Subject: Underwater search vehicle for fire brigade dive teams

Hello,

We equip fire brigades that search lakes and rivers. Their divers want a small tethered underwater inspection vehicle with a camera, lamps and a gripper, to look first and bring up or hook onto what they find. We would build about 60 a year. Brigades pay a fair middle price: dearer than a hobby machine, far below offshore equipment. They also expect to repair it in their own workshop.

It must work at 150 m in fresh water, sealed to IP68, and be used and stored outdoors from -10 to 45 °C. Two people lift it over a boat's side, so 25 kg at most. With gripper and tether fitted it goes into a locker 800 mm long, 500 mm wide and 450 mm high.

The pilot's case exists. It supplies isolated 300 V DC at up to 3 A, and the vehicle is rated at 700 W. The tether is 6 mm thick, with a strain member, an earth core, one data pair and one video pair.

The vehicle must drive ahead and astern, turn on the spot, climb and dive, and stay level at full speed. Without power it should drift up slowly. Hands and loose line come close to it, so please guard the propellers.

The pilot must be able to look 45° up and down, with light where the camera points. The gripper should open 80 mm at its tips, hold with 25 N there, keep its hold without power, and turn through at least 180°. It carries 0.2 kg (weight in water). Heavier finds are hauled up on the tether, which may pull with 550 N from above, ahead, astern or abeam.

We have a general machine shop with lathes, mills, saws, a press brake and welding. Local firms do casting, moulding, printing, sheet cutting, coating and circuit boards for us.

Regards,
Purchasing, rescue diving equipment

# The design

## What 150 m, 700 W and a 550 N pull ask for

- **Pressure:** 150 m is 1.5 MPa. The hull (127 × 3.175) and the floats (76.2 × 1.9) both have a diameter of 40 walls. Even an endless aluminium tube of that ratio holds 2 × 69,000 / 0.89 × 0.025³ = 2.4 MPa before it buckles.
- **Power:** 300 V goes only to a converter, which gives 24 V, 33 A. Four thrusters at 6 A, lamps and gearmotors would take 27 A, or 648 W, and are held to 26.5 A.
- **Hauling:** 550 N must go into the deck, not into a plug.
- **Grip:** 25 N at each tip needs about 260 N in the gripper's push rod.

## A standing hull between two vertical thrusters

| Choice | Taken | Rejected, and why |
|---|---|---|
| Pressure hull | Standing, all leads plugged into its top cap | Lying fore and aft: 254 mm over the caps, but only about 204 mm between the vertical thrusters' nozzles |
| Vertical thrust | Two thrusters, 283 mm apart | One: 76 N ahead, about 60 mm below the centre of drag, lifts the nose with 4.6 N m. Against an estimated 6.8 N m of righting, it would settle 43° up |
| Propeller drive | Magnets through a closed can | Shaft seal: an 8 mm shaft at 6,900 rpm rubs at 2.9 m/s under 15 bar, and ordinary lip seals take about 0.5 bar |

Two horizontal thrusters, 256 mm apart, drive and steer. There is no sideways thrust; the vehicle turns and then goes ahead.

Floats and most of the foam sit high, and the trim weights low, which gives the righting moment. The PP frame is lighter than water and needs no lift of its own.

## Thrusters that slip before they break

The motor gives 0.177 N m at 6,900 rpm, which is 128 W. The 64 mm propeller should need 0.16 to 0.21 N m and push with about 38 N. Beyond 0.177 N m the controller must slow it, or the motor overheats in steady running. An ideal ducted disc of that size would give about 60 N. The magnets slip at 0.45 N m, so a sudden jam can't shock the motor. If weed brakes the propeller slowly, the motor stalls first, held to 0.22 N m by a current limit of 7.5 A.

The can is PPS-GF40: metal would heat up in the turning field. The shaft runs in two water-lubricated polymer bushes.

## Camera and two lamps on one cradle

Two lamps tilt with the camera and two stay fixed. The tilting head is about 1.3 kg. Even with its weight 50 mm off the axis it needs 0.64 N m in air, and the gearmotor gives 1.5 N m.

The motor lies in the 40 mm gap between two foam blocks. It turns the cradle through a 22 mm crank and an 81 mm link. At 50° the crank's lever is 14.1 mm, so the gearmotor's peak of 2.2 N m puts 156 N in the link.

The acrylic window is 10 mm thick over a 64 mm opening: 1.24 × 1.5 × 32² / 10² = 19 MPa.

## Wrist and jaws

The sea pushes the 22 mm spindle in with 1.5 × 380 = 570 N. A 6804 bearing takes that and a ring passes it to the motor bulkhead. The roll motor's 1.5 N m can overcome 136 N of seal drag at the spindle's surface.

For the jaws, 0.3 N m on a greased M6 screw gives about 500 N in the rod. With the jaws shut, where the linkage is weakest, that is about 47 N at each tip. The thread locks itself, so the grip holds without power. The rod's stroke is 9.8 mm.

## Hauling on the deck

An aluminium A-frame is bolted through both deck halves and carries an M8 eye bolt, rated 1.4 kN along and 0.7 kN across. A mesh grip and shackle take the pull; the tether lies slack from there to its plug.

## Materials and processes at 60 a year

This volume doesn't pay for moulds, so most pieces are cut from stock, and the sculpted ones are laser-sintered.

| Pieces | Material | Process | What it asks of the shape |
|---|---|---|---|
| Side frames, decks, bulkheads, cheeks, cradle | PP | Milled from sheet | Flat outlines, steel inserts for screws |
| Skids | PP | Turned, milled | A slot for the side frame |
| Buoyancy blocks | Foam, 200 kg/m³ | Milled from slab | Sunk bolt seats |
| Hull, housings, caps, wrist | Aluminium 6061-T6 | Turned, hard anodised | Round, repeated seal and thread forms |
| Float tubes | Aluminium 6061-T6 | Sawn, bored, powder-coated | Plain ends for plugs |
| A-frame, board tray, lamp hangers | Aluminium 5052-H32 | Laser-cut; bent except the tray | Wide bend radii |
| Float brackets, trim weights | Stainless steel 316 | Laser-cut | Flat |
| Shafts, pins, lead screw | Stainless steel 316 | Turned | Stepped diameters |
| Magnet cups | Steel 11SMnPb30 | Turned, zinc-plated | An open cup |
| Propellers, nozzles, saddles | PA12 | Laser-sintered | Edges of 0.8 mm or more on the blades |
| Gripper tube, collar, thruster noses | Acetal | Turned | Bores for seals and bearings |
| Window, lamp lenses | Acrylic | Turned, polished | Thick, flat faces |

Motors, magnets, camera, converter, sensors, connectors, glands, bearings, seals and fasteners are bought.

## Leads that must not reach a propeller

Twelve keyed sockets on the top cap serve the outside units. Leads run through grommets in both bulkheads. Cable ties hold the tilting head's leads on each side of a short bight, which takes up the tilt and keeps them out of the fore vertical thruster.

## Building and repairing it

1. Build and pressure-test thrusters, lamps, camera, tilt drive and gripper on the bench.
2. Join decks and bulkheads, then fit posts, bottom cap and hull tube.
3. Lower in the top cap with converter and boards already hanging from it.
4. Fit vertical thrusters, A-frame, tilting head, fixed lamps, low foam and horizontal thrusters.
5. Add side frames, gripper, skids, upper foam and floats.
6. Plug in the leads, draw a test vacuum and trim in fresh water.

For a repair, unplug the leads and undo four screws, and the electronics lift out. Two jacking screws start the cap.

## Check against the brief

- **150 m, IP68:** to be tested; the tubes' buckling margin is 1.6.
- **-10 to 45 °C:** to be tested. Ordinary PP turns brittle near 0 °C and ages in sunlight, so frame, skids and all other PP pieces must be of a UV-stabilised impact copolymer; no grade is set yet. The upright thrusters hold some water, which must be tipped out before a frost. At full power in air the LEDs could reach about 110 °C, so the controller dims the lamps by itself whenever the depth sensor shows no dive. The level is to be found by test in 45 °C air.
- **25 kg:** met on estimate. The budget is 17 kg; the pieces add up to nearer 20 kg. To be weighed.
- **Locker:** met, at about 650 × 405 × 390 mm with the tether folded down.
- **300 V, 3 A, 700 W:** 3 A is met, with about 2.3 A; 700 W isn't shown, as the 9 W to spare rest on a guessed loss. With everything on, 648 W plus 55 W of converter heat would be 703 W, which the supply's 900 W covers but the rating doesn't. So the controller holds the 24 V side to 26.5 A, which makes 636 + 55 = 691 W and costs a little thrust. The converter's heat is an estimate and has to be measured before the limit is set.
- **Driving, staying level:** to be tested in a tank. Trimming the nose takes 16 N of each vertical thruster's 38 N.
- **Drifting up without power:** to be set with the trim weights.
- **Guarded propellers:** met for hands and tether, with a grille over each nozzle's outlet and intake, but missed for thinner line. Four struts alone would leave the intake 20 mm open, and a coarser outlet grille, with 11 mm gaps round an 18 mm centre hole, would let a finger in. Here every gap is under 6 mm and the blades lie at least 12 mm behind it; ISO 13857 asks for 10 mm behind such slots. A 12 mm test finger gets no more than its tip in. The outlet's grille covers about a quarter of the opening, and what both grilles take from the 38 N of thrust is to be measured.
- **45° tilt with light:** met, 50° each way.
- **80 mm opening:** met at the tips, with about 93 mm; 17 mm behind them the jaws' hooks leave only about 76 mm.
- **25 N grip, held without power:** to be tested; worked out, about 47 N.
- **180° of roll:** met, 270°.
- **0.2 kg:** met on estimate; it weighs 2 N against about 45 N of level lift.
- **550 N haul:** partly missed, for want of a hook and of an eye rated from abeam, and the anchor is to be tested; eye bolt, shackle and mesh grip are rated above it, but the eye bolt only in the plane of its ring, which stands fore and aft, so a swivelling eye, rated above 550 N from every side, must replace it, and the test must include the pull from abeam. The jaws can't pass on such a pull: at 2 × 47 N and a friction of 0.2 a find slips at about 2 kg, so heavier ones must be hooked or tied on. For these the vehicle must carry a snap hook that the jaws can set, on its own line to the new eye; how that line stays clear of the propellers and the slack tether, and how it is cast off from a find that sticks, have to be worked out.
- **Repair by the brigade:** met for electronics, lamps and thrusters, which unplug and unscrew; the magnets are glued and are changed with their rotors.
- **60 a year, middle price:** the processes suit the volume; the price stays open until pieces, bought parts and labour are costed.

Weak spots that stay open:

- Inserts in the edges of side frames and cradle sides have only 2 and 1.75 mm of PP beside them. If they split in a pull-out test at -10 °C, the sheet must be thicker.
- The grip nut has 1.2 mm of bronze under its keyway; its stress under the key's 55 N has to be worked out.
- Power and signals share the tether's connector. Unless its insulation passes a wet test, the signals need their own socket.
- The grilles keep the 6 mm tether out, but thinner line can still be drawn into a propeller. The brigades must be asked which lines they meet, and a line cutter or finer grille designed to suit.

## Still missing

The model below still lacks the snap hook with its line, the swivelling eye and a guard against thin line, and they hold up its release.

design.py (build123d, millimetres) builds the pieces and their assembly, and ends with product, the parts list, where each made piece names the folder of its shop programs. Its other words: bodies: what moves as one, the first standing still; joins: how the copies of a body hold; joints: a tree, each at 0 in the pose drawn; stops: copies that meet at the end of a range; loops: pins that close a linkage; couples: gears, screws, belts and cables; cables: drawn only; order: each copy with the way it comes from, and how far; show: about six seconds of the product at work; yearly: how many are made in a year; spec: the ratings, loads, sizes and flows of such a product; drives: what moves each axis; tools: tool points with their payload; balances: it walks, flies, swims or balances. Part 1 of 4:

FILE: design.py
"""Tethered inspection ROV with a tilting camera and a two-function gripper. x to port, y aft, z up."""
from collections import namedtuple
from functools import cache
from math import acos, atan2, cos, degrees, floor, hypot, pi, radians, sin, sqrt, tan

from build123d import *


# ---- Frame
LENGTH, INSIDE = 416, 179  # deck and side frames; middle to a side frame
SIDE_T, SIDE_BOTTOM, FOOT_TOP, FOOT_END = 12, 14, 38, 3
LEG_TOP, LEG_FOOT = 25, 115  # y where a leg's raked edge leaves the rail and meets the foot
WINDOW_TOP, WINDOW_FOOT = 106, 188
SIDE_SCREWS = (40, 113, 194, 222, 303, 376)
DECK_Z, DECK_T, DECK_EDGE = 190, 22, 71
DECK_WINDOWS = (((122, 160), (160, 278)), ((88, 143), (303, 379)))  # x and y from, to; under the blocks
DECK_TOP, DECK_MID = DECK_Z + DECK_T, DECK_Z + DECK_T / 2
SKID_D, SKID_NOSE = 35, -4
SKID_X, SKID_Z = INSIDE + SIDE_T / 2, SKID_D / 2
SKID_SCREWS, SKID_SEAT = (60, 208, 356), 7
CROSS_D, CROSS_WALL, CROSS_Y, CROSS_Z = 22.225, 2.1, 17, 25
CROSS_PLUG, CROSS_BORE = 24, 8
BULKHEAD_T, BULKHEAD_Y, SHOULDER_X, SHOULDER_SCREWS = 18, 199, 116, (92, 108)
FRONT_Y, SHOULDER_Z = BULKHEAD_Y - BULKHEAD_T / 2, DECK_Z - BULKHEAD_T
REAR_X, REAR_Y, FENDER_R, REAR_SCREWS = 103, 230, 61, ((92, 276), (92, 398))
FRONT_EYE, REAR_EYE, STERN_EYE = (61, 146), (57, 250), (-57, 401)  # (x, z), (x, y) and (x, y) where the leads pass the bulkheads
GROMMET_D, GROMMET_PCD = 26, 15
STEEL_SHEET, PLATE, EYE_T = 1.9, 3.04, 4.76  # stock sheets; the last for the tether's A-frame
EDGE_R = 2  # rounded edges of side frames, cheeks and gripper clamp
EDGE_BREAK = 0.4  # chamfer on cut metal edges that a hand meets

# ---- Floats and buoyancy blocks
FLOAT_D, FLOAT_X, FLOAT_Z, DOME_H = 76.2, 139, 317, 36
FLOAT_WALL, FLOAT_BORE, FLOAT_FLANGE, FLOAT_PLUG = 1.9, 73, 4, 19
BRACKET_IN, BRACKET_KNEE, BRACKET_SCREWS, BLOCK_SCREW = 115, 251, (128, 149, 170), (147, 243)
BLOCK_H, BLOCK_OUT, BLOCK_R = 60, 178, 5
FRONT_BLOCK, MID_BLOCK, REAR_BLOCK = (0, 81), (121, 201), (266, LENGTH)
FRONT_BLOCK_IN, FRONT_BLOCK_CROWN = 104, 40
MID_BLOCK_IN, MID_BLOCK_TAIL, REAR_BLOCK_IN = 97, (156, 263), 86
BLOCK_BOLTS = {"front": ((162, 22), (162, 59)), "mid": ((152, 140), (112, 243)), "rear": ((135, 291), (135, 391))}
BOLT_SEAT = 44  # foam left under a block's bolt
LOW_BLOCK_X, LOW_BLOCK_Y, LOW_BLOCK_H, LOW_BOLTS, LOW_SEAT = 132, 79, 38, (-22, 22), 20  # under the deck, outboard of the cheeks' screws
LOW_BLOCK, LOW_NOTCHES = (-65, 76), ((13, -34), (17, 25))  # ends, and the corners of the notches for a lamp's hanger and a thruster's saddle, from the bolts

# ---- Pressure hull and electronics: the hull stands upright behind the middle, z from the tube's lower end
HULL_D, HULL_WALL, HULL_BORE, HULL_L, HULL_Y, HULL_Z = 127, 3.175, 121.5, 234, 327, 56
CAP_D, CAP_FLATS, CAP_T, CAP_SPIGOT, CAP_ROOM, CAP_PCD, CAP_GROOVES = 158, 130, 10, 20, 108, 144, (4, 12)
POST_D, POST_ANGLES, JACK_ANGLES = 11.112, (45, 135, 225, 315), (33, 213)
UPPER_POST, LOWER_POST = HULL_Z + HULL_L - DECK_Z, SHOULDER_Z - HULL_Z
PORT_PAIRS = {"vertical": (26, -36), "surge": (13, -13.5), "inner lamp": (39, -13.5), "outer lamp": (39, 13.5), "head": (13, 13.5), "tool": (28, 36)}  # the port one of each pair
TETHER_PORT, TETHER_M, DEPTH_PORT, VENT_PORT = (0, 38), 16, (0, -36), (30, -20)
ANODE, ANODE_D, ANODE_T = (-14, -24), 36, 10
BRIDGE_W, BRIDGE_T, BRIDGE_L, BRIDGE_EAR, BRIDGE_SCREW = 60, 12.7, 82, 11, 39
CONVERTER_Z, CONVERTER_HOLES = 184, [(x, y) for x in (-24.15, 24.15) for y in (-25.4, 25.4)]  # half-brick pattern
TRAY_W, TRAY_ENDS, TRAY_GUIDE, TRAY_SCREWS = 104, (3, 213), (30, 46), (166, 202)
BOARD_T, BOARD_INSET, STANDOFF = 1.6, 4.5, 10
CONTROL_SIZE, CONTROL_Z, DRIVER_SIZE, DRIVER_Z = (84, 130), 84, (96, 100), (58, 162)
CONTROL_SOCKETS = {"supply": (20, 59), "vertical": (-19, 58), "surge": (-19, 47), "gripper": (-25, -42), "camera": (-6, -33), "tether": (10, -50), "tilt": (26, -40),
                   "depth": (4, 58), "compass": (18, -59), "leak": (0, -59)}
SUPPLY_SOCKET, LINK_SOCKET = (0, -38), (-22, -43)
MOTOR_SOCKETS, LAMP_SOCKETS = [(-13.5, 41), (13.5, 41)], [(-32, 43), (32, 43)]
EARTH_POST, TAG_L, TAG_T = (26, 23), 8, 0.8
COMPASS, COMPASS_SCREWS = (155, 340), (-20, 20)  # under the starboard deck, 140 or more from every motor and bridge
BEND_R = {STEEL_SHEET: 2, PLATE: 4, EYE_T: 7.5}

# ---- Thrusters: z runs from the cable end to the propeller
THRUSTER_D, THRUSTER_L, THRUSTER_M = 54, 147, 48
SURGE_X, SURGE_Y, SURGE_Z = 128, 90, 120
HEAVE_Y, HEAVE_Z, JET_R = (150, 433), 73, 43  # the vertical pair stands on the centre line, ahead of the front bulkhead and behind the hull, and also trims pitch
MOTOR_D, MOTOR_L, MOTOR_PCD, WEB_Z, WEB_T = 40, 71, 32, 85, 4
ROTOR_Z, ROTOR_FLOOR, MAGNET_Z, MAGNET_END = 90.5, 97, 109, 123
DRY_MAGNET, WET_MAGNET = (32, 38), (18, 26)  # bore, outside
CAN_D, CAN_WALL, CAN_R, CAN_Z, CAN_FLOOR, CAN_SEAT, CAN_BORE = 31, 2, 3, 101.5, 107.5, 126, 47
NOSE_BORE, NOSE_BUSH_Z, NOSE_Z, NOSE_SCREW_Z, NOSE_END = 48.4, 129, 137, 142, 171
PROP_D, PROP_Z, PROP_PITCH, THRUST_Z, HUB_END, PIN_Z = 64, 181, 39, 172.3, 189, 176.5
NOZZLE_R, NOZZLE_LIP, NOZZLE_TAIL, GUARD_T, GUARD_SCREW = PROP_D / 2 + 1.3, PROP_Z - 14, PROP_Z + 20, 3, 38
THRUST_WASHER_T, NUT_WASHER_T = 1.6, 1
HUB_Z = THRUST_Z + THRUST_WASHER_T
SADDLE_H, SADDLE_SCREWS, SADDLE_FOOT, BAND_Z, BAND_W = DECK_Z - SURGE_Z, (30, 58), 10, (12, 76), 9
SHORT_SADDLE_H, SHORT_SADDLE_FOOT = FRONT_Y - HEAVE_Y[0], 5
STERN_FLANGE, STERN_BOLTS = 8, (-28, 28)  # the aft thruster's saddle; degrees round the fender
SHOE_R, SHOE_OFFSET = 23, 8

# ---- Camera and cradle: y aft and z up from the tilt axis
TILT_Y, TILT_Z, TILT_POSE, TILT_RANGE = 20, 238, 16, 50
CHEEK_T, CHEEK_NOSE, CHEEK_LOW, CHEEK_TOP = 13, -66, 199, 251
CHEEK_SCREWS, CHEEK_REAR, DRIVE_CHEEK_REAR = (14, 48), 62, 121
CAMERA_D, CAMERA_L, CAMERA_FRONT, CAMERA_UP, BEZEL_D, APERTURE = 96, 122, -73, 15, 90, 66
WINDOW_D, WINDOW_Z, WINDOW_T, BEZEL_M, CAMERA_M = 76, 5, 10, 84, 90
MODULE_W, MODULE_H, MODULE_Z, MODULE_END, MODULE_SCREWS = 50, 54, 34, 110, (50, 92)
SLED_SCREWS, CAMERA_BANDS = [(x, -16) for x in (-12, 12)], (70, 104)
CRADLE_T, CRADLE_IN, CRADLE_FRONT, CRADLE_REAR = 10, 49.5, -63, 18
CRADLE_OUT, CRADLE_TOP = CRADLE_IN + CRADLE_T, CAMERA_UP - CAMERA_D / 2
TONGUE_W, TONGUE_END, CRADLE_EAR, CRADLE_SCREWS, CRADLE_WASHER_T = 30, 42, 38, (-50, 11), 0.8
CRANK_Y, CRANK_R, CRANK_T, CRANK_HUB = 101, 22, 7, 16
CRANK_X = DECK_EDGE - 0.5 - CRANK_T

# ---- Lamps: z runs aft from the front face
LAMP_D, LAMP_L, LENS_L, LENS_FLOOR, LENS_T, LAMP_M = 38, 42, 20, 4, 6, 30
INNER_LAMP = (50, -67, -90)  # on the cradle
OUTER_LAMP, OUTER_LAMP_DIP = (132, -26, 125), 8
LED_HOLE, LED_PADS = 4, ((3.8, 1.3), (3.8, -1.3))
LED_Z, LED_D, LED_SCREWS, LAMP_SCREWS = 16, 24, (-8, 8), (-13, 13)
HANGER_W, HANGER_SCREWS = 12, (16, 25)

# ---- Gearmotor pod, the same for tilt and wrist: z from the motor bulkhead's face
POD_D, POD_M, POD_WEB, POD_FLANGE, POD_L = 38, 34, 3, (13, 21), 71
GEARMOTOR_D, GEARMOTOR_L, GEARMOTOR_PCD, HEX = 22, 56, 16, 4
SERVO_SHAFT_D, SERVO_SHAFT_L, FLAT_DEPTH = 6, 12, 0.5
POD_LEAD = (0, -12.2)
NOSE_FACE, NOSE_SCREWS = -14, (-13, 13)

# ---- Gripper: z runs aft from the collar's rear face, x across the jaws
GRIPPER_X, GRIPPER_DIP, GRIPPER_UP, WRIST_POSE = 48, 10, 38, 15
GRIPPER_D, COLLAR_T, CLAMP_Z, CLAMP_T, CLAMP_BOLTS = 42, 8, 30, 10, (-16, 16)
GRIPPER_POD, GRIPPER_BORE, REAR_CLAMP_Z, REAR_CLAMP_W = 187, 31.75, 213, 14
SPINDLE_D, SPINDLE_END, SLEEVE_D, SLEEVE_Z, SLEEVE_END = 22, 67, 28.575, 13.8, 146
SCREW_BEARING, ROLL_BEARING, SCREW_BEARING_Z, ROLL_BEARING_Z = (8, 16, 5), (20, 32, 7), 54, 147  # F8-16M and 6804: bore, outside, width
COUPLING_D, COUPLING_L, COUPLING_HUB, ROLL_STUB_D = 19, 27, 9.5, 8
GRIP_MOTOR_Z, SLEEVE_SCREWS, NUT_Z, NUT_L, NUT_D, ROD_D = 79, (50.5, 73, 141), 20, 26, 12.8, 8
KEY_Z, KEY_L, KEY_HEAD, KEY_LEDGE, KEYWAY_W, KEYWAY_FLOOR = 28.5, 12, 20, 8.3, 3.2, 4.2  # ledge and floor from the axis
HEAD_T, JAW_GAP, JAW_L, JAW_OPEN = 13, 13.4, 88, 30
JAW_PIVOT, JAW_PIN, ROD_PIN = (20, -25), (7, -33), -18
JAW_SCREWS, JAW_TIP_PIN = ((21.5, -46), (21.5, -59), (21.5, -72)), (16, -104)
JAW_LINK = hypot(JAW_PIN[0], JAW_PIN[1] - ROD_PIN)
OPEN_ARM = Vector(JAW_PIN[0] - JAW_PIVOT[0], JAW_PIVOT[1] - JAW_PIN[1]).rotate(Axis.Z, -JAW_OPEN)  # from a jaw's pivot to its pin
STROKE = floor(10 * (ROD_PIN - JAW_PIVOT[1] + OPEN_ARM.Y - sqrt(JAW_LINK ** 2 - (JAW_PIVOT[0] + OPEN_ARM.X) ** 2))) / 10

# ---- Tether anchor and trim
TETHER_D, TETHER_LEAN, EYE_W, EYE_TOP_W, EYE_TOP, EYE_FOOT, EYE_SLOPE = 6, 13, 84, 44, 16, (72, 95), 64
EYE_SCREWS, CLIP_UP = [(x, 86) for x in (-33, 33)], 110  # the last: up a leg to the tether's clip
RING_D, RING_WIRE, RING_Z = 28, 8, 18  # the eye bolt's ring, DIN 580 M8
WEIGHT_L, WEIGHT_T, WEIGHTS, NYLON_T = 180, 6.35, 4, 1  # nylon washers keep the weights off the aluminium cross tube

# ---- Leads of the tilt head and their cable ties
LAMP_LEAD_D, CAMERA_LEAD_D, TILT_LEAD_D = 4, 5, 3.5
TIE_W, TIE_T, TIE_HOLE, TIE_INSET = 3.6, 1.2, 4.5, 7  # the last: from a plate's edge to the hole
DECK_TIE_Y, EAR_TIE_Y, SIDE_TIE_Z, NOSE_TIE_Z = DRIVE_CHEEK_REAR + 5, CRADLE_REAR - TIE_INSET, -8, NOSE_FACE + 8

# ---- Holes, seals and screwed caps
PITCH = {2: 0.4, 2.5: 0.45, 3: 0.5, 4: 0.7, 5: 0.8, 6: 1, 8: 1.25, 10: 1, 16: 1.5}  # fine for penetrators and sockets, the rest coarse
INSERTS = {4: (6.5, 0.75, 8, 5.8), 5: (8, 1, 10, 7.1)}  # self-cutting inserts for screws in PP: outer thread, its pitch, length, pilot hole
CLEAR = {2: 2.4, 2.5: 2.9, 3: 3.4, 4: 4.5, 5: 5.5, 6: 6.6, 8: 8.4}
BUSH_D, BUSH_BORE = 10, 8  # flanged plain bush 8 x 10 x 10, ISO 3547
UP, DOWN, AFT, AHEAD, PORT, STARBOARD = (0, 0, 1), (0, 0, -1), (0, 1, 0), (0, -1, 0), (1, 0, 0), (-1, 0, 0)
STANDING = (Align.CENTER, Align.CENTER, Align.MIN)
Bore = namedtuple("Bore", "at along d depth through tap sink", defaults=(True, False, 0))


def polar(r, angle):
    return r * cos(radians(angle)), r * sin(radians(angle))


def clearance(at, along, m, depth, sunk=False):
    """A clearance hole, countersunk for ISO 10642 if sunk."""
    return Bore(at, along, CLEAR[m], depth, sink=2.24 * m * sunk)


def tapped(at, along, m, depth, through=False):
    return Bore(at, along, m, depth, through, True)


def for_insert(at, along, m, depth, through=False):
    return Bore(at, along, INSERTS[m][3], depth, through)


def spanner_holes(r, z, way):
    """For a face spanner's two pins."""
    return [Bore((0, s * r, z), way, 4, 3, False) for s in (1, -1)]


def radial(d, z, angle):
    """Mouth and direction of a hole toward the axis."""
    return (*polar(d / 2, angle), z), (*polar(-1, angle), 0)


def drilled_depth(hole):
    return hole.depth + (2 * PITCH[hole.d] if hole.tap and not hole.through else 0)


def drill(*holes):
    """Cuts the holes into the part being built; blind ones end in a 140 degree point."""
    for hole in holes:
        core = hole.d - PITCH[hole.d] if hole.tap else hole.d
        mouth = Plane(hole.at, z_dir=hole.along)
        with Locations(mouth):
            Cylinder(hole.d / 2, hole.depth, align=STANDING, mode=Mode.SUBTRACT)
            if hole.sink:
                Cone(hole.sink / 2, hole.d / 2, (hole.sink - hole.d) / 2, align=STANDING, mode=Mode.SUBTRACT)
            if drilled_depth(hole) > hole.depth:
                Cylinder(core / 2, drilled_depth(hole), align=STANDING, mode=Mode.SUBTRACT)
        if not hole.through:
            with Locations(mouth.offset(drilled_depth(hole))):
                Cone(core / 2, 0, core / 2 * tan(radians(20)), align=STANDING, mode=Mode.SUBTRACT)


def shaft_flat(d, z0, z1):
    """Cuts the flat on the +y side of a shaft."""
    with Locations((0, d / 2 - FLAT_DEPTH, z0)):
        Box(d, d, z1 - z0, align=(Align.CENTER, Align.MIN, Align.MIN), mode=Mode.SUBTRACT)


def half_section(*points):
    """The sketch of a turned piece from (diameter, z) corners."""
    with BuildSketch(Plane.XZ, mode=Mode.PRIVATE) as section:
        with BuildLine():
            Polyline([(d / 2, z) for d, z in points], close=True)
        make_face()
    return section.sketch


def outline(*corners, plane=Plane.XY):
    """A sketch from (u, v) or (u, v, corner radius)."""
    with BuildSketch(plane, mode=Mode.PRIVATE) as sketch:
        with BuildLine():
            Polyline([c[:2] for c in corners], close=True)
        make_face()
        for u, v, radius in (c for c in corners if len(c) > 2):
            fillet(sketch.vertices().sort_by_distance((u, v, 0))[0], radius)
    return sketch.sketch


def mirrored(half, about=0):
    """Corners of a half outline, and the same mirrored about u = about."""
    return [*half, *((2 * about - c[0], *c[1:]) for c in reversed(half))]


def groove(d, root, z, width):
    return [(d, z), (root, z), (root, z + width), (d, z + width)]


def open_groove(d, root, z, width):
    """A groove in an outer face, with both edges broken."""
    return [(d, z - EDGE_BREAK), *groove(d - 2 * EDGE_BREAK, root, z, width), (d, z + width + EDGE_BREAK)]


def broken(d, z, way):
    """The broken edge of an outer face, in the order of rising z. way: 1 where that face begins at z, -1 where it ends."""
    return [(d - 2 * EDGE_BREAK, z), (d, z + way * EDGE_BREAK)][::way]


def plug(m, z, way=1):
    """Outline of a screwed cap from its flange at z: seal land with O-ring groove, relief, thread of 1 mm pitch."""
    land = m + 0.9
    corners = [(land, 0), *groove(land, m - 1.3, 1.5, 2), (land, 4.55), (m, 5), (m - 1.4, 5), (m - 1.4, 7), (m, 7), (m, 12.3), (m - 1.4, 13)]
    return [(d, z + way * s) for d, s in corners]


def socket(m, z, way=1, run_out=17):
    """Outline of the bore that takes plug(m), from its mouth at z."""
    corners = [(m + 1.6, 0), (m + 1, 0.8), (m + 1, 6), (m, 6), (m, 13.5), (m - 1, 13.5), (m - 1, run_out)]
    return [(d, z + way * s) for d, s in corners]


def thread(male, d, z0, z1, pitch=1, at=(0, 0)):
    return {"male": male, "d": d, "pitch": pitch, "from": [*at, z0], "to": [*at, z1]}


def plug_thread(m, z, way=1):
    return thread(True, m, z + way * 13, z + way * 7)


def socket_thread(m, z, way=1):
    return thread(False, m, z + way * 6, z + way * 13.5)


# ---- Where the units sit
SIDES = (1, -1)  # port, starboard
WORLD = Location()
LOOKING_AHEAD = Rot(-90, 0, 0) * Rot(0, 0, 180)  # a unit's z runs aft and its y up
HULL = Pos(0, HULL_Y, HULL_Z)
CRADLE = Pos(0, TILT_Y, TILT_Z) * Rot(TILT_POSE, 0, 0)
CRANK = Pos(0, CRANK_Y, TILT_Z) * Rot(TILT_POSE, 0, 0)
CAMERA = CRADLE * Pos(0, CAMERA_FRONT, CAMERA_UP) * LOOKING_AHEAD
TILT_POD = Location(Plane((-DECK_EDGE - CHEEK_T + NOSE_FACE, CRANK_Y, TILT_Z), x_dir=AFT, z_dir=STARBOARD))
CROSS_TUBES = [Pos(0, CROSS_Y, CROSS_Z) * Rot(GRIPPER_DIP, 0, 0), Pos(0, LENGTH - CROSS_Y, CROSS_Z) * Rot(0, 0, 180)]
GRIPPER = CROSS_TUBES[0] * Pos(GRIPPER_X, -CROSS_D / 2 - CLAMP_T - CLAMP_Z, GRIPPER_UP) * LOOKING_AHEAD
WRIST = GRIPPER * Rot(0, 0, WRIST_POSE)
JAWS = [WRIST, WRIST * Rot(0, 0, 180)]
PODS = [TILT_POD, GRIPPER * Pos(0, 0, GRIPPER_POD)]
LAMPS = [*(CRADLE * Pos(s * INNER_LAMP[0], *INNER_LAMP[1:]) * LOOKING_AHEAD for s in SIDES),
         *(Pos(s * OUTER_LAMP[0], *OUTER_LAMP[1:]) * Rot(OUTER_LAMP_DIP, 0, 0) * LOOKING_AHEAD for s in SIDES)]
THRUSTERS = [*(Location(Plane((s * SURGE_X, SURGE_Y, SURGE_Z), x_dir=UP, z_dir=AFT)) for s in SIDES),
             *(Location(Plane((0, y, HEAVE_Z), x_dir=AFT, z_dir=UP)) for y in HEAVE_Y)]
FLOAT_ENDS = [Location(Plane((s * FLOAT_X, y, FLOAT_Z), x_dir=PORT, z_dir=way)) for s in SIDES for y, way in ((0, AFT), (LENGTH, AHEAD))]


def spot(frame, x=0, y=0, z=0):
    """A point of a unit, in the vehicle's coordinates."""
    return tuple((frame * Pos(x, y, z)).position)


def heading(frame, way=UP):
    return tuple(Vector(spot(frame, *way)) - frame.position)


def hanger_place(lamp):
    """The top of a lamp's hanger, where its flange lies against the deck or the cradle plate."""
    if lamp < 2:
        return -INNER_LAMP[2] + CRADLE_TOP - CRADLE_T, 0
    return (DECK_Z - spot(LAMPS[lamp], 0, 0, LAMP_L)[2]) / cos(radians(OUTER_LAMP_DIP)), OUTER_LAMP_DIP


def hanger_flange(lamp):
    """z points out of the flange's underside, y along the flange."""
    drop, dip = hanger_place(lamp)
    return LAMPS[lamp] * Pos(0, drop, LAMP_L) * Rot(90 + dip, 0, 0)


# ---- Frame
SIDE_HOLES = [*(clearance((y, DECK_MID, SIDE_T), DOWN, 5, SIDE_T, True) for y in SIDE_SCREWS),
              *(clearance((y, CROSS_Z, SIDE_T), DOWN, 5, SIDE_T, True) for y in (CROSS_Y, LENGTH - CROSS_Y))]
SIDE_EDGE_HOLES = [for_insert((y, SIDE_BOTTOM, SIDE_T / 2), AFT, 5, 14) for y in SKID_SCREWS]


def make_side_frame():
    """Alike fore and aft, so one piece serves both sides."""
    edge = [(FOOT_END, SIDE_BOTTOM), (FOOT_END, FOOT_TOP, 4), (LEG_FOOT, FOOT_TOP, 17), (LEG_TOP, DECK_Z, 12), (0, DECK_Z, 4), (0, DECK_TOP, 4)]
    window = [(WINDOW_FOOT, FOOT_TOP + 2, 8), (WINDOW_TOP, DECK_Z, 14)]
    with BuildPart() as frame:
        extrude(outline(*mirrored(edge, LENGTH / 2)), SIDE_T, dir=UP)
        extrude(outline(*mirrored(window, LENGTH / 2)), SIDE_T, dir=UP, mode=Mode.SUBTRACT)
        fillet(frame.edges().group_by(Axis.Z)[-1], EDGE_R)
        drill(*SIDE_HOLES, *SIDE_EDGE_HOLES)
    return frame.part


CHEEK_X = DECK_EDGE + CHEEK_T / 2
BULKHEAD_SCREWS = [*((x, BULKHEAD_Y) for x in SHOULDER_SCREWS), *REAR_SCREWS]
UNDER_DECK = [*BULKHEAD_SCREWS, *((SURGE_X, SURGE_Y + z) for z in SADDLE_SCREWS), *((LOW_BLOCK_X + x, LOW_BLOCK_Y) for x in LOW_BOLTS)]
OVER_DECK = [bolt for bolts in BLOCK_BOLTS.values() for bolt in bolts]
SMALL_UNDER_DECK = [*(spot(hanger_flange(2), 0, y)[:2] for y in HANGER_SCREWS), *((COMPASS[0], COMPASS[1] + y) for y in COMPASS_SCREWS)]
DECK_HOLES = [*(clearance((CHEEK_X, y, DECK_T), DOWN, 5, DECK_T) for y in CHEEK_SCREWS), *(clearance((x, BULKHEAD_Y + y, DECK_T), DOWN, 5, DECK_T) for y, x in EYE_SCREWS),
              *(for_insert((x, y, DECK_T), DOWN, m, DECK_T, True) for m, places in ((5, UNDER_DECK + OVER_DECK), (4, SMALL_UNDER_DECK)) for x, y in places),
              Bore((DECK_EDGE + TIE_INSET, DECK_TIE_Y, DECK_T), DOWN, TIE_HOLE, DECK_T)]
DECK_EDGE_HOLES = [*(for_insert((INSIDE, y, DECK_T / 2), STARBOARD, 5, 14) for y in SIDE_SCREWS),
                   *(for_insert((x, y, DECK_T / 2), way, 5, 15) for x in BRACKET_SCREWS for y, way in ((0, AFT), (LENGTH, AHEAD)))]


def make_deck_half():
    """Turned over for the starboard side."""
    with BuildPart() as deck:
        extrude(outline((DECK_EDGE, 0), (INSIDE, 0), (INSIDE, LENGTH), (DECK_EDGE, LENGTH)), DECK_T, dir=UP)
        for (a, b), (c, d) in DECK_WINDOWS:
            extrude(outline((a, c, 8), (b, c, 8), (b, d, 8), (a, d, 8)), DECK_T, dir=UP, mode=Mode.SUBTRACT)
        drill(*DECK_HOLES, *DECK_EDGE_HOLES)
    return deck.part


CLAMP_EARS = ((34, 135), (34, 153))  # of the gripper's rear clamp
FRONT_BULKHEAD_HOLES = [*(clearance((0, HEAVE_Z + z, BULKHEAD_T), DOWN, 5, BULKHEAD_T) for z in SADDLE_SCREWS), *(for_insert((x, z, BULKHEAD_T), DOWN, 4, BULKHEAD_T, True) for x, z in CLAMP_EARS)]
SHOULDER_HOLES = [clearance((s * x, SHOULDER_Z, BULKHEAD_T / 2), AFT, 5, DECK_Z - SHOULDER_Z) for s in SIDES for x in SHOULDER_SCREWS]
POSTS = [spot(HULL, *polar(CAP_PCD / 2, a))[:2] for a in POST_ANGLES]
STERN_SADDLE_HOLES = [clearance((*polar((JET_R + FENDER_R) / 2, a), SHOULDER_Z - HEAVE_Z - STERN_FLANGE), UP, 5, STERN_FLANGE) for a in STERN_BOLTS]
FENDER_BOLTS = [spot(THRUSTERS[3], *h.at)[:2] for h in STERN_SADDLE_HOLES]
REAR_BULKHEAD_HOLES = [clearance((x, y, BULKHEAD_T), DOWN, 5, BULKHEAD_T) for x, y in (*FENDER_BOLTS, *POSTS, *((s * x, y) for s in SIDES for x, y in REAR_SCREWS))]


def make_front_bulkhead():
    """The beam between the deck halves; its tongue carries the fore vertical thruster"""
    edge, web, low, tongue = DECK_EDGE - 0.3, FRONT_EYE[0] + 19, FRONT_EYE[1] - 20, 18
    with BuildPart() as bulkhead:
        with BuildSketch():
            add(outline(*mirrored([(tongue, HEAVE_Z + 18, 6), (tongue, low, 6), (web, low, 14), (web, SHOULDER_Z, 3.5), (SHOULDER_X, SHOULDER_Z, 1.5), (SHOULDER_X, DECK_Z), (edge, DECK_Z), (edge, DECK_MID + 4, 3)])))
            with Locations(*((s * FRONT_EYE[0], FRONT_EYE[1]) for s in SIDES)):
                Circle(GROMMET_D / 2, mode=Mode.SUBTRACT)
            with Locations(*((s * (edge + 2.3), DECK_Z + 2.3) for s in SIDES)):  # reliefs for the deck's corners
                Circle(4, mode=Mode.SUBTRACT)
        extrude(amount=BULKHEAD_T)
        drill(*FRONT_BULKHEAD_HOLES, *SHOULDER_HOLES)
    return bulkhead.part


def make_rear_bulkhead():
    """It lies flat under the deck, round the hull; its stern is a fender round the aft thruster, and carries it"""
    nose = REAR_EYE[0] + 19
    with BuildPart() as bulkhead:
        with BuildSketch():
            add(outline(*mirrored([(nose, REAR_Y, 10), (nose, REAR_Y + 16, 6), (REAR_X, REAR_Y + 32, 8), (REAR_X, LENGTH - 2, 20), (40, HEAVE_Y[1] + FENDER_R, 50)])))
            with Locations((0, HULL_Y)):
                Circle(HULL_D / 2 + 0.5, mode=Mode.SUBTRACT)
            with Locations((0, HEAVE_Y[1])):
                Circle(JET_R, mode=Mode.SUBTRACT)
                Rectangle(THRUSTER_D, 2 * JET_R, align=(Align.CENTER, Align.MAX), mode=Mode.SUBTRACT)
            with Locations(STERN_EYE, *((s * REAR_EYE[0], REAR_EYE[1]) for s in SIDES)):
                Circle(GROMMET_D / 2, mode=Mode.SUBTRACT)
        extrude(amount=BULKHEAD_T)
        drill(*REAR_BULKHEAD_HOLES)
    return bulkhead.part


SKID_HALF = LENGTH / 2 - SKID_NOSE
SKID_HOLES = [clearance((0, SIDE_BOTTOM - SKID_Z, y - LENGTH / 2), AHEAD, 5, SIDE_BOTTOM) for y in SKID_SCREWS]
SKID_COUNTERBORE, SKID_CORNER = 9.5, 3.5


def corner_centres(x, z, w, l):
    return [(x + a * (w / 2 - SKID_CORNER), 0, z + b * (l / 2 - SKID_CORNER)) for a, b in ((-1, -1), (1, -1), (1, 1), (-1, 1))]


SLOT_SIZE, NOTCH_SIZE = (SIDE_T + 0.3, LENGTH - 2 * FOOT_END + 7), (30, 23)
NOTCH_PLACES = [(SKID_D / 2 - 1, s * (LENGTH / 2 - CROSS_Y)) for s in SIDES]
SKID_SLOT, SKID_NOTCHES = corner_centres(0, 0, *SLOT_SIZE), [corner_centres(*place, *NOTCH_SIZE) for place in NOTCH_PLACES]


def make_skid():
    """Along z, slot toward +y, notches for the cross tubes toward +x."""
    r, floor = SKID_D / 2, SIDE_BOTTOM - SKID_Z
    with BuildPart() as skid:
        with BuildSketch(Plane.XZ):
            SlotCenterToCenter(2 * SKID_HALF, SKID_D, rotation=90)
            split(bisect_by=Plane.YZ)
        revolve(axis=Axis.Z)
        with BuildSketch(Plane.XZ.offset(-floor)):
            RectangleRounded(*SLOT_SIZE, SKID_CORNER)
        extrude(amount=-SKID_D, mode=Mode.SUBTRACT)
        with BuildSketch(Plane.XZ.offset(-floor + 0.5)):
            with Locations(*NOTCH_PLACES):
                RectangleRounded(*NOTCH_SIZE, SKID_CORNER)
        extrude(amount=-SKID_D, mode=Mode.SUBTRACT)
        drill(*SKID_HOLES)
        with Locations(*(Plane((0, -r, h.at[2]), z_dir=AFT) for h in SKID_HOLES)):
            Cylinder(SKID_COUNTERBORE / 2, SKID_SEAT, align=STANDING, mode=Mode.SUBTRACT)
    return skid.part


CROSS_HOLES = [Bore((s * GRIPPER_X + x, -CROSS_D / 2, 0), AFT, CROSS_BORE, CROSS_D) for s in SIDES for x in CLAMP_BOLTS]


def make_cross_tube():
    """The holes take the gripper's clamp or trim weights, and let the tube flood."""
    with BuildPart() as tube:
        with BuildSketch(Plane.YZ):
            Circle(CROSS_D / 2)
            Circle(CROSS_D / 2 - CROSS_WALL, mode=Mode.SUBTRACT)
        extrude(amount=INSIDE, both=True)
        drill(*CROSS_HOLES)
    return tube.part


def make_crush_sleeve():
    """It takes a bolt's pull across the hollow tube"""
    d, length = CROSS_BORE - 0.1, CROSS_D
    with BuildPart() as sleeve:
        revolve(half_section((CLEAR[5], 0), (d - 0.6, 0), (d, 0.3), (d, length - 0.3), (d - 0.6, length), (CLEAR[5], length)), Axis.Z)
    return sleeve.part


def make_cross_plug():
    d = 17.9
    with BuildPart() as part:
        revolve(half_section((5, 0), (d - 1, 0), (d, 0.5), (d, CROSS_PLUG - 0.5), (d - 1, CROSS_PLUG), (5, CROSS_PLUG)), Axis.Z)
    return part.part


WEIGHT_HOLES = CROSS_HOLES[1:3]


def make_trim_weight():
    """They trim the vehicle level in fresh water, and lie ahead of the rear cross tube, out of the aft thruster's jet"""
    with BuildPart() as weight:
        with BuildSketch():
            SlotOverall(WEIGHT_L, 22)
            with Locations(*((h.at[0], 0) for h in WEIGHT_HOLES)):
                Circle(CLEAR[6] / 2, mode=Mode.SUBTRACT)
        extrude(amount=WEIGHT_T)
    return weight.part


EYE_H = (EYE_FOOT[0] - EYE_TOP) * tan(radians(EYE_SLOPE))
EYE_CORNERS = mirrored([(EYE_FOOT[1], 0), (EYE_FOOT[0], 0), (EYE_TOP, EYE_H)])  # of the underside
EYE_LEG = Plane((0, EYE_FOOT[0], 0), x_dir=STARBOARD, z_dir=(0, *polar(1, 90 - EYE_SLOPE)))  # y runs up the leg
EYE_FOOT_HOLES = [clearance((x, s * y, EYE_T), DOWN, 5, EYE_T) for s in SIDES for x, y in EYE_SCREWS]
EYE_BOLT_HOLE = Bore((0, 0, EYE_H + EYE_T), DOWN, CLEAR[8], EYE_T + 1)


def make_tether_eye():
    """An A-frame, bolted through the deck, by which the vehicle is hauled out. Its legs point at the top of the eye bolt's ring, so a pull from abeam doesn't bend them."""
    foot, knee, neck = (Vector(corner) for corner in EYE_CORNERS[:3])
    way, length, stub = (neck - knee).normalized(), (neck - knee).length, 8
    shoulder = neck + Vector(EYE_T * tan(radians(EYE_SLOPE / 2)), EYE_T)
    with BuildPart() as eye:
        extrude(bent_strip(knee, (foot, knee + way * stub), EYE_T, EYE_W), EYE_W, dir=PORT)
        extrude(outline(*mirrored([(EYE_W / 2, stub), (EYE_TOP_W / 2, length - stub)]), plane=EYE_LEG), EYE_T, dir=EYE_LEG.z_dir)
        extrude(bent_strip(shoulder, ((0, shoulder.Y), neck - way * stub + Vector(way.Y, -way.X) * EYE_T), EYE_T, EYE_TOP_W), EYE_TOP_W, dir=PORT)
        extrude(outline((-24, 20, 6), (24, 20, 6), (0, 116, 5), plane=EYE_LEG), EYE_T, dir=EYE_LEG.z_dir, mode=Mode.SUBTRACT)
        fillet(eye.edges().filter_by(Axis.Z).group_by(Axis.Y)[-1], 4)
        drill(clearance(EYE_LEG.from_local_coords((0, CLIP_UP)), EYE_LEG.z_dir, 5, EYE_T))
        mirror(about=Plane.XZ)
        drill(*EYE_FOOT_HOLES, EYE_BOLT_HOLE)
    return eye.part


# ---- Floats
def make_float_bracket():
    r = FLOAT_D / 2

    def touch(x, z, side):
        away = Vector(x - FLOAT_X, z - FLOAT_Z)
        return Vector(FLOAT_X, FLOAT_Z) + Vector(polar(r, degrees(atan2(away.Y, away.X) + side * acos(r / away.length))))

    inner, outer = touch(BRACKET_IN, BRACKET_KNEE, -1), touch(INSIDE, DECK_Z, 1)
    with BuildPart() as bracket:
        with BuildSketch():
            with BuildLine():
                Polyline(inner, (BRACKET_IN, BRACKET_KNEE), (BRACKET_IN, DECK_Z), (INSIDE, DECK_Z), outer)
                ThreePointArc(outer, (FLOAT_X, FLOAT_Z + r), inner)
            make_face()
            fillet(vertices().group_by(Axis.Y)[0], 2)
            add(outline((129, 212, 3), (165, 212, 3), (165, 233, 3), (129, 233, 3)), mode=Mode.SUBTRACT)
            add(outline((128, 252, 3), (165, 252, 3), (165, 277, 3), (121, 277, 3)), mode=Mode.SUBTRACT)
            with Locations(BLOCK_SCREW, *((x, DECK_MID) for x in BRACKET_SCREWS)):
                Circle(CLEAR[5] / 2, mode=Mode.SUBTRACT)
            with Locations((FLOAT_X, FLOAT_Z)):
                Circle(CLEAR[6] / 2, mode=Mode.SUBTRACT)
        extrude(amount=STEEL_SHEET)
    return bracket.part


FLOAT_SEAT = [(FLOAT_BORE + 0.8, 0), (FLOAT_BORE, 1.2), (FLOAT_BORE, 16), (FLOAT_D - 2 * FLOAT_WALL, 16.6)]


def make_float_tube():
    a, b = FLOAT_FLANGE, LENGTH - FLOAT_FLANGE
    with BuildPart() as tube:
        revolve(half_section((FLOAT_D, a), (FLOAT_D, b), *((d, b - z) for d, z in FLOAT_SEAT), *((d, a + z) for d, z in reversed(FLOAT_SEAT))), Axis.Z)
    return tube.part


FLOAT_GROOVE = 9
FLOAT_PLUG_HOLE = tapped((0, 0, 0), UP, 6, 13.5)


def make_float_plug():
    d = FLOAT_BORE - 0.15
    with BuildPart() as part:
        revolve(half_section((0, 0), (FLOAT_D, 0), (FLOAT_D, FLOAT_FLANGE), (d, FLOAT_FLANGE), *groove(d, FLOAT_BORE - 3.1, FLOAT_GROOVE, 2.5),
                             (d, FLOAT_PLUG - 1), (d - 1.2, FLOAT_PLUG), (0, FLOAT_PLUG)), Axis.Z)
        drill(FLOAT_PLUG_HOLE)
    return part.part


DOME_HOLE = tapped((0, 0, 0), UP, 6, 20)


def make_float_dome():
    r = FLOAT_D / 2 - 0.3
    with BuildPart() as dome:
        with BuildSketch(Plane.XZ):
            with BuildLine():
                Polyline((0, DOME_H), (0, 0), (r, 0))
                RadiusArc((r, 0), (0, DOME_H), -(r * r + DOME_H ** 2) / (2 * DOME_H))
            make_face()
        revolve(axis=Axis.Z)
        drill(DOME_HOLE)
    return dome.part


BOLT_POCKET, WASHER_T = 16, 1.2


def block_holes(kind):
    return [clearance((x, y, BLOCK_H), DOWN, 5, BLOCK_H) for x, y in BLOCK_BOLTS[kind]]


def block_pilots(span):
    return [Bore((BLOCK_SCREW[0], y, BLOCK_SCREW[1] - DECK_TOP), way, 3.5, 26, False) for y, way in zip(span, (AFT, AHEAD))]


def block_plan(kind):
    x, (a, b) = {"front": (FRONT_BLOCK_IN, FRONT_BLOCK), "mid": (MID_BLOCK_IN, MID_BLOCK), "rear": (REAR_BLOCK_IN, REAR_BLOCK)}[kind]
    tail_x, tail_y = MID_BLOCK_TAIL
    inner = [(tail_x, b, 11), (tail_x, tail_y, 7), (x, tail_y, 7)] if kind == "mid" else [(x, b, 7)]
    return outline((x, a, 7), (BLOCK_OUT, a, 7), (BLOCK_OUT, b, 7), *inner)


def foam_block(kind):
    """Rigid subsea PVC foam of 200 kg/m3 (grade HCP 30: it works to 190 m and crushes at 300), named foam here"""
    with BuildPart() as block:
        extrude(block_plan(kind), BLOCK_H, dir=UP)
        fillet(block.edges().group_by(Axis.Z)[-1], BLOCK_R)
        drill(*block_holes(kind))
        with Locations(*((x, y, BOLT_SEAT) for x, y in BLOCK_BOLTS[kind])):
            Cylinder(BOLT_POCKET / 2, BLOCK_H, align=STANDING, mode=Mode.SUBTRACT)
    return block.part


FRONT_CROWN_CENTRE = (FRONT_BLOCK_IN - 1 + FRONT_BLOCK_CROWN, BLOCK_H + 1 - FRONT_BLOCK_CROWN)


def make_front_block():
    with BuildPart() as block:
        add(foam_block("front"))
        crown = outline((FRONT_BLOCK_IN - 1, -1), (BLOCK_OUT + 1, -1), (BLOCK_OUT + 1, BLOCK_H + 1), (FRONT_BLOCK_IN - 1, BLOCK_H + 1, FRONT_BLOCK_CROWN), plane=Plane.XZ)
        extrude(crown, LENGTH, both=True, mode=Mode.INTERSECT)
        drill(*block_pilots(FRONT_BLOCK))
    return block.part


WEDGE, WEDGE_DEPTH = ((MID_BLOCK[0] - 8, 13), (MID_BLOCK[1] + 8, 26), (MID_BLOCK[1] + 8, 31.5), (MID_BLOCK[0] - 8, 30)), 6


def make_port_mid_block():
    with BuildPart() as block:
        add(foam_block("mid"))
        extrude(outline(*WEDGE, plane=Plane.YZ.offset(BLOCK_OUT)), WEDGE_DEPTH, dir=STARBOARD, mode=Mode.SUBTRACT)
    return block.part


def make_starboard_mid_block():
    with BuildPart() as block:
        add(mirror(make_port_mid_block(), Plane.YZ, mode=Mode.PRIVATE))
    return block.part


def make_rear_block():
    with BuildPart() as block:
        add(foam_block("rear"))
        drill(*block_pilots(REAR_BLOCK))
    return block.part


LOW_BLOCK_HOLES = [clearance((x, 0, LOW_BLOCK_H), DOWN, 5, LOW_BLOCK_H) for x in LOW_BOLTS]


def make_low_block():
    """It carries the weight of camera, lamps and gripper"""
    half, (front, rear), (lamp, saddle) = BLOCK_OUT - LOW_BLOCK_X, LOW_BLOCK, LOW_NOTCHES
    with BuildPart() as block:
        extrude(outline(*mirrored([(*lamp, 12), (lamp[0], front, 7), (half, front, 7), (half, rear, 7), (saddle[0], rear, 7), (*saddle, 12)])), LOW_BLOCK_H, dir=UP)
        fillet(block.edges().group_by(Axis.Z)[-1], BLOCK_R)
        drill(*LOW_BLOCK_HOLES)
        with Locations(*((x, 0, LOW_SEAT) for x in LOW_BOLTS)):
            Cylinder(BOLT_POCKET / 2, BLOCK_H, align=STANDING, mode=Mode.SUBTRACT)
    return block.part


# ---- Pressure hull
def make_hull_tube():
    bore = HULL_D - 2 * HULL_WALL
    seat = [(HULL_D, 0.3), (HULL_D - 0.6, 0), (HULL_BORE + 1.3, 0), (HULL_BORE, 2), (HULL_BORE, CAP_SPIGOT + 2), (bore, CAP_SPIGOT + 3)]
    with BuildPart() as tube:
        revolve(half_section(*seat, *((d, HULL_L - z) for d, z in reversed(seat))), Axis.Z)
    return tube.part


def post_holes(length):
    """A thread in each end, and a cross hole for a tommy bar."""
    return [tapped((0, 0, 0), UP, 5, 13), tapped((0, 0, length), DOWN, 5, 13), Bore(*radial(POST_D, length / 2, 90), 4, POST_D)]


def hull_post(length):
    with BuildPart() as post:
        Cylinder(POST_D / 2, length, align=STANDING)
        drill(*post_holes(length))
    return post.part


def make_upper_post():
    return hull_post(UPPER_POST)


def make_lower_post():
    return hull_post(LOWER_POST)


CAP_HOLES = [clearance((*polar(CAP_PCD / 2, a), -CAP_T), UP, 5, CAP_T) for a in POST_ANGLES]
JACK_HOLES = [tapped((*polar(HULL_D / 2 + 0.2, a), -CAP_T), UP, 5, CAP_T, True) for a in JACK_ANGLES]  # two M5 screws bear on the tube's end and jack the cap out
SOCKET_HOLES = [tapped((s * x, y, -CAP_T), UP, 10, CAP_T, True) for x, y in PORT_PAIRS.values() for s in SIDES]
VENT_HOLE, DEPTH_HOLE, TETHER_HOLE = (tapped((*at, -CAP_T), UP, m, CAP_T, True) for at, m in ((VENT_PORT, 10), (DEPTH_PORT, 10), (TETHER_PORT, TETHER_M)))
ANODE_TAP = tapped((*ANODE, -CAP_T), UP, 4, 6.5)
BOTTOM_CAP_HOLES = [*CAP_HOLES, *JACK_HOLES, VENT_HOLE, ANODE_TAP]
TOP_CAP_HOLES = [*CAP_HOLES, *JACK_HOLES, *SOCKET_HOLES, DEPTH_HOLE, TETHER_HOLE]
BRIDGE_TAPS = [tapped((s * BRIDGE_SCREW, 0, 0), DOWN, 4, 6.2) for s in SIDES]
EARTH_TAPS = [tapped((s * EARTH_POST[0], EARTH_POST[1], 0), DOWN, 3, 6) for s in SIDES]
CAP_FIT = HULL_BORE - 0.1
CAP_OUTLINE = [(0, -CAP_T), (CAP_D - 1.6, -CAP_T), (CAP_D, 0.8 - CAP_T), *broken(CAP_D, 0, -1), (CAP_FIT, 0), *(corner for z in CAP_GROOVES for corner in groove(CAP_FIT, HULL_BORE - 4.8, z, 4)),
               (CAP_FIT, CAP_SPIGOT - 1.5), (CAP_FIT - 1.2, CAP_SPIGOT), (CAP_ROOM + 1, CAP_SPIGOT), (CAP_ROOM, CAP_SPIGOT - 0.5), (CAP_ROOM, 0), (0, 0)]


def hull_cap(*holes):
    flat = half_section(*broken(CAP_FLATS, -CAP_T, 1), *broken(CAP_FLATS, 0, -1), (2 * CAP_D, 0), (2 * CAP_D, -CAP_T))
    with BuildPart() as cap:
        revolve(half_section(*CAP_OUTLINE), Axis.Z)
        for angle in range(0, 360, 90):
            extrude(flat.rotate(Axis.Z, angle), CAP_FLATS / 2, both=True, mode=Mode.SUBTRACT)
        drill(*holes)
    return cap.part


def make_bottom_cap():
    return hull_cap(*BOTTOM_CAP_HOLES)


def make_top_cap():
    """All the electronics hang from it, and lift out with it once the leads are unplugged."""
    return hull_cap(*TOP_CAP_HOLES, *BRIDGE_TAPS, *EARTH_TAPS)


CONVERTER_TAPS = [tapped((x, CONVERTER_Z + y, BRIDGE_T), DOWN, 3, BRIDGE_T, True) for x, y in CONVERTER_HOLES]
TRAY_TAPS = [tapped((0, z, BRIDGE_T), DOWN, 4, BRIDGE_T, True) for z in TRAY_SCREWS]
BRIDGE_HOLES = [clearance((s * BRIDGE_SCREW, HULL_L, BRIDGE_T / 2), AHEAD, 4, BRIDGE_EAR) for s in SIDES]


def make_heat_bridge():
    """It carries converter and tray, and leads the converter's 55 W over thermal paste into the top cap."""
    neck, ear = HULL_L - BRIDGE_EAR, BRIDGE_SCREW + 7
    with BuildPart() as bridge:
        extrude(outline(*mirrored([(BRIDGE_W / 2, HULL_L - BRIDGE_L, 2), (BRIDGE_W / 2, neck, 5), (ear, neck, 2), (ear, HULL_L)])), BRIDGE_T, dir=UP)
        drill(*CONVERTER_TAPS, *TRAY_TAPS, *BRIDGE_HOLES)
    return bridge.part


def board_holes(width, length):
    rows = (-1, 0, 1) if length > 100 else (-1, 1)
    return [(s * (width / 2 - BOARD_INSET), k * (length / 2 - BOARD_INSET)) for s in SIDES for k in rows]


TRAY = Pos(0, -BRIDGE_T / 2, 0) * Rot(90, 0, 0)
CONTROL_BOARD = Pos(0, STANDOFF - PLATE - BRIDGE_T / 2, CONTROL_Z) * LOOKING_AHEAD
DRIVER_BOARDS = [TRAY * Pos(0, z, STANDOFF) for z in DRIVER_Z]
BOARD_POSTS = [board * Pos(x, y) for board, size in ((CONTROL_BOARD, CONTROL_SIZE), *((b, DRIVER_SIZE) for b in DRIVER_BOARDS)) for x, y in board_holes(*size)]


def bent_strip(corner, ends, t, width):
    """One bend seen from the side: the outer corner and the two ends as (y, z), the metal inside them."""
    c, (a, b) = Vector(corner), (Vector(e) for e in ends)
    u, v = (a - c).normalized(), (b - c).normalized()
    inner = c + (u + v) * (t / u.cross(v).length)
    ai, bi = inner + u * (a - inner).dot(u), inner + v * (b - inner).dot(v)
    corners = [(a.X, a.Y), (c.X, c.Y, BEND_R[t] + t), (b.X, b.Y), (bi.X, bi.Y), (inner.X, inner.Y, BEND_R[t]), (ai.X, ai.Y)]
    return outline(*corners, plane=Plane.YZ.offset(-width / 2))


GUIDE_X = 59
CONTACT_T, CONTACT_W, CONTACT_REACH, CONTACT_PRESS = 0.3, 6, 11, 0.3

CONTACT_X = sqrt((HULL_D / 2 - HULL_WALL - 3) ** 2 - (BRIDGE_T / 2 - 3) ** 2) + 3 + CONTACT_PRESS - CONTACT_REACH
CONTACTS = [*(Pos(s * CONTACT_X, sum(TRAY_GUIDE) / 2) * Rot(180, 0, 90 - 90 * s) for s in SIDES), Pos(22, CONTACT_REACH - CONTACT_PRESS) * Rot(180, 0, 90)]  # two earth the tube, one the bottom cap
CONTACT_TAPS = [tapped(tuple(c.position), UP, 3, PLATE, True) for c in CONTACTS]


def make_board_tray():
    (low, top), (a, b) = TRAY_ENDS, TRAY_GUIDE
    with BuildPart() as tray:
        extrude(outline(*mirrored([(TRAY_W / 2, low, 4), (TRAY_W / 2, a - 8, 3), (GUIDE_X, a, 3), (GUIDE_X, b, 3), (TRAY_W / 2, b + 8, 3), (TRAY_W / 2, top, 3)])), PLATE, dir=UP)
        extrude(outline(*mirrored([(28, a, 8), (28, HULL_L - BRIDGE_L - 6, 8)])), PLATE, dir=UP, mode=Mode.SUBTRACT)
        drill(*(Bore((p.position.X, p.position.Z, 0), UP, 4.2, PLATE) for p in BOARD_POSTS), *(clearance((0, z, 0), UP, 4, PLATE) for z in TRAY_SCREWS), *CONTACT_TAPS)
    return tray.part


def bare_board(size):
    with BuildPart() as board:
        with BuildSketch():
            RectangleRounded(*size, 2)
            with Locations(*board_holes(*size)):
                Circle(1.6, mode=Mode.SUBTRACT)
        extrude(amount=BOARD_T)
    return board.part


def make_control_board():
    return bare_board(CONTROL_SIZE)


def make_driver_board():
    return bare_board(DRIVER_SIZE)


# ---- Thruster
NOSE_ANGLES = (0, 90, 180, 270)
WEB_HOLES = [clearance((0, s * MOTOR_PCD / 2, WEB_Z + WEB_T), DOWN, 4, WEB_T, True) for s in SIDES]
HOUSING_HOLES = [clearance(*radial(THRUSTER_D, NOSE_SCREW_Z, a), 3, 5) for a in NOSE_ANGLES]
CAP_FLOOR, CAP_RIM = 7, 1.5
THRUSTER_CAP_HOLES = spanner_holes(18, -CAP_FLOOR, UP)


def make_thruster_housing():
    """Its mouth is wider than the can's O-ring, which so passes the screw holes unharmed."""
    with BuildPart() as housing:
        revolve(half_section(*reversed(socket(THRUSTER_M, 0, run_out=WEB_Z)), (THRUSTER_D, 0), (THRUSTER_D, THRUSTER_L - 0.5), (THRUSTER_D - 1, THRUSTER_L),
                             (NOSE_BORE + 0.8, THRUSTER_L), (NOSE_BORE, THRUSTER_L - 0.4), (NOSE_BORE, NOSE_Z + 1.5), (CAN_BORE, NOSE_Z - 0.7), (CAN_BORE, CAN_SEAT),
                             (44.5, CAN_SEAT), (44.5, WEB_Z + WEB_T), (20.1, WEB_Z + WEB_T), (20.1, WEB_Z)), Axis.Z)
        drill(*WEB_HOLES, *HOUSING_HOLES)
    return housing.part


def make_thruster_cap():
    with BuildPart() as cap:
        revolve(half_section((10, -CAP_FLOOR), (THRUSTER_D - 11, -CAP_FLOOR), (THRUSTER_D - 8, -CAP_FLOOR - CAP_RIM), (THRUSTER_D - 3, -CAP_FLOOR - CAP_RIM), (THRUSTER_D, -CAP_FLOOR), (THRUSTER_D, 0),
                             *plug(THRUSTER_M, 0), (41, 13), (41, 0), (10, 0)), Axis.Z)
        drill(*THRUSTER_CAP_HOLES)
    return cap.part


def make_drive_rotor():
    """The dry half of the magnetic coupling."""
    with BuildPart() as rotor:
        revolve(half_section((6, ROTOR_Z), (16, ROTOR_Z), (16, ROTOR_FLOOR - 2.5), (41, ROTOR_FLOOR - 2.5), (42, ROTOR_FLOOR - 2), (42, MAGNET_END), (38.7, MAGNET_END), (38.1, MAGNET_END - 0.3),
                             (38.1, MAGNET_Z), (37, MAGNET_Z), (37, ROTOR_FLOOR), (6, ROTOR_FLOOR)), Axis.Z)
        with Locations((2, 0, ROTOR_Z)):  # keyway, DIN 6885
            Box(4, 2, 10, align=STANDING, mode=Mode.SUBTRACT)
    return rotor.part


CAN_GROOVE = CAN_SEAT + 4


def make_coupling_can():
    """Not of metal, so that it takes no eddy currents and makes no galvanic cell with the housing.
    The sea is inside it: thick floor, deep flange and round corners keep it to 20 MPa at 150 m, a quarter of the bar's strength."""
    d, bore = CAN_BORE - 0.1, CAN_D - 2 * CAN_WALL
    with BuildPart() as can:
        revolve(half_section((0, CAN_Z), (CAN_D - 1, CAN_Z), (CAN_D, CAN_Z + 0.5), (CAN_D, CAN_SEAT), (d - 0.4, CAN_SEAT), (d, CAN_SEAT + 0.4), *groove(d, CAN_BORE - 2.3, CAN_GROOVE, 2), (d, NOSE_Z),
                             (bore + 1, NOSE_Z), (bore, NOSE_Z - 0.5), (bore, CAN_FLOOR), (0, CAN_FLOOR)), Axis.Z)
        fillet([can.edges().filter_by(GeomType.CIRCLE).sort_by_distance(corner)[0] for corner in ((0, CAN_D / 2, CAN_SEAT), (0, bore / 2, CAN_FLOOR))], CAN_R)
    return can.part


PIN_HOLE = Bore(*radial(6, PIN_Z, 0), 2, 6)
SHAFT_END = HUB_END + 8


def make_propeller_shaft():
    """Its hub carries the wet magnet."""
    hub, shoulder = WET_MAGNET[0] - 0.1, NOSE_BUSH_Z - 1.3
    with BuildPart() as shaft:
        revolve(half_section((0, MAGNET_Z + 1), (hub - 1, MAGNET_Z + 1), (hub, MAGNET_Z + 1.5), (hub, MAGNET_END), (22, MAGNET_END), (22, shoulder), (7.94, shoulder), (7.94, THRUST_Z - 0.3), (7.34, THRUST_Z),
                             (5.95, THRUST_Z), (5.95, HUB_END - 2), (3.9, HUB_END - 2), (3.9, HUB_END - 0.5), (5, HUB_END - 0.5), (5, SHAFT_END - 0.5), (4, SHAFT_END), (0, SHAFT_END)), Axis.Z)
        drill(PIN_HOLE)
    return shaft.part


NOSE_HOLES = [*(tapped(*radial(NOSE_BORE, NOSE_SCREW_Z, a), 3, 11.2) for a in NOSE_ANGLES),
              *(Bore((*polar(11.8, a), NOSE_Z), UP, 3, NOSE_END - NOSE_Z) for a in (45, 225))]  # the last two feed the bushes with water


def make_thruster_nose():
    d = NOSE_BORE - 0.15
    with BuildPart() as nose:
        revolve(half_section((BUSH_D, NOSE_BUSH_Z), (17, NOSE_BUSH_Z), (17, NOSE_Z), (CAN_BORE - 1, NOSE_Z), (d, NOSE_Z + 2), (d, THRUSTER_L), (THRUSTER_D - 0.2, THRUSTER_L), (THRUSTER_D - 0.2, THRUSTER_L + 2),
                             (18, NOSE_END), (BUSH_D, NOSE_END)), Axis.Z)
        drill(*NOSE_HOLES)
    return nose.part


BLADE, BLADE_EDGE = ((7, 14, 3.2), (16, 15, 2.3), (24, 14, 1.7), (33, 11, 1.3)), 0.8


def propeller(hand):
    """Lens sections with round edges, alike ahead and astern. In its nozzle it takes about 0.18 N m at 6900 rpm, and pushes with about 38 N."""
    with BuildPart() as blade:
        for r, chord, thick in BLADE:
            with BuildSketch(Plane((r, 0, PROP_Z), x_dir=(0, 2 * pi * r, hand * PROP_PITCH), z_dir=PORT)):
                with BuildLine():
                    for s in SIDES:
                        u, v = s * (chord - BLADE_EDGE) / 2, s * BLADE_EDGE / 2
                        ThreePointArc((u, v), (0, s * thick / 2), (-u, v))
                        ThreePointArc((-u, v), (-s * chord / 2, 0), (-u, -v))
                make_face()
        loft()
        Cylinder(PROP_D / 2, 4 * PROP_Z, rotation=(0, 0, 180), mode=Mode.INTERSECT)
    with BuildPart() as prop:
        revolve(half_section((6.3, HUB_Z), (20, HUB_Z), (19, HUB_END - 2), (16, HUB_END), (6.3, HUB_END)), Axis.Z, 360)
        with PolarLocations(0, 3, 60):
            add(blade.part)
        with Locations((0, 0, HUB_Z)):  # slot for the drive pin
            Box(14.6, 2.3, PIN_Z - HUB_Z + 1.3, align=STANDING, mode=Mode.SUBTRACT)
    return prop.part


def make_right_propeller():
    return propeller(1)


def make_left_propeller():
    return propeller(-1)


NOZZLE_HUB = 60
GUARD_HOLES = [clearance((0, s * GUARD_SCREW, NOZZLE_TAIL + GUARD_T), DOWN, 3, GUARD_T) for s in SIDES]
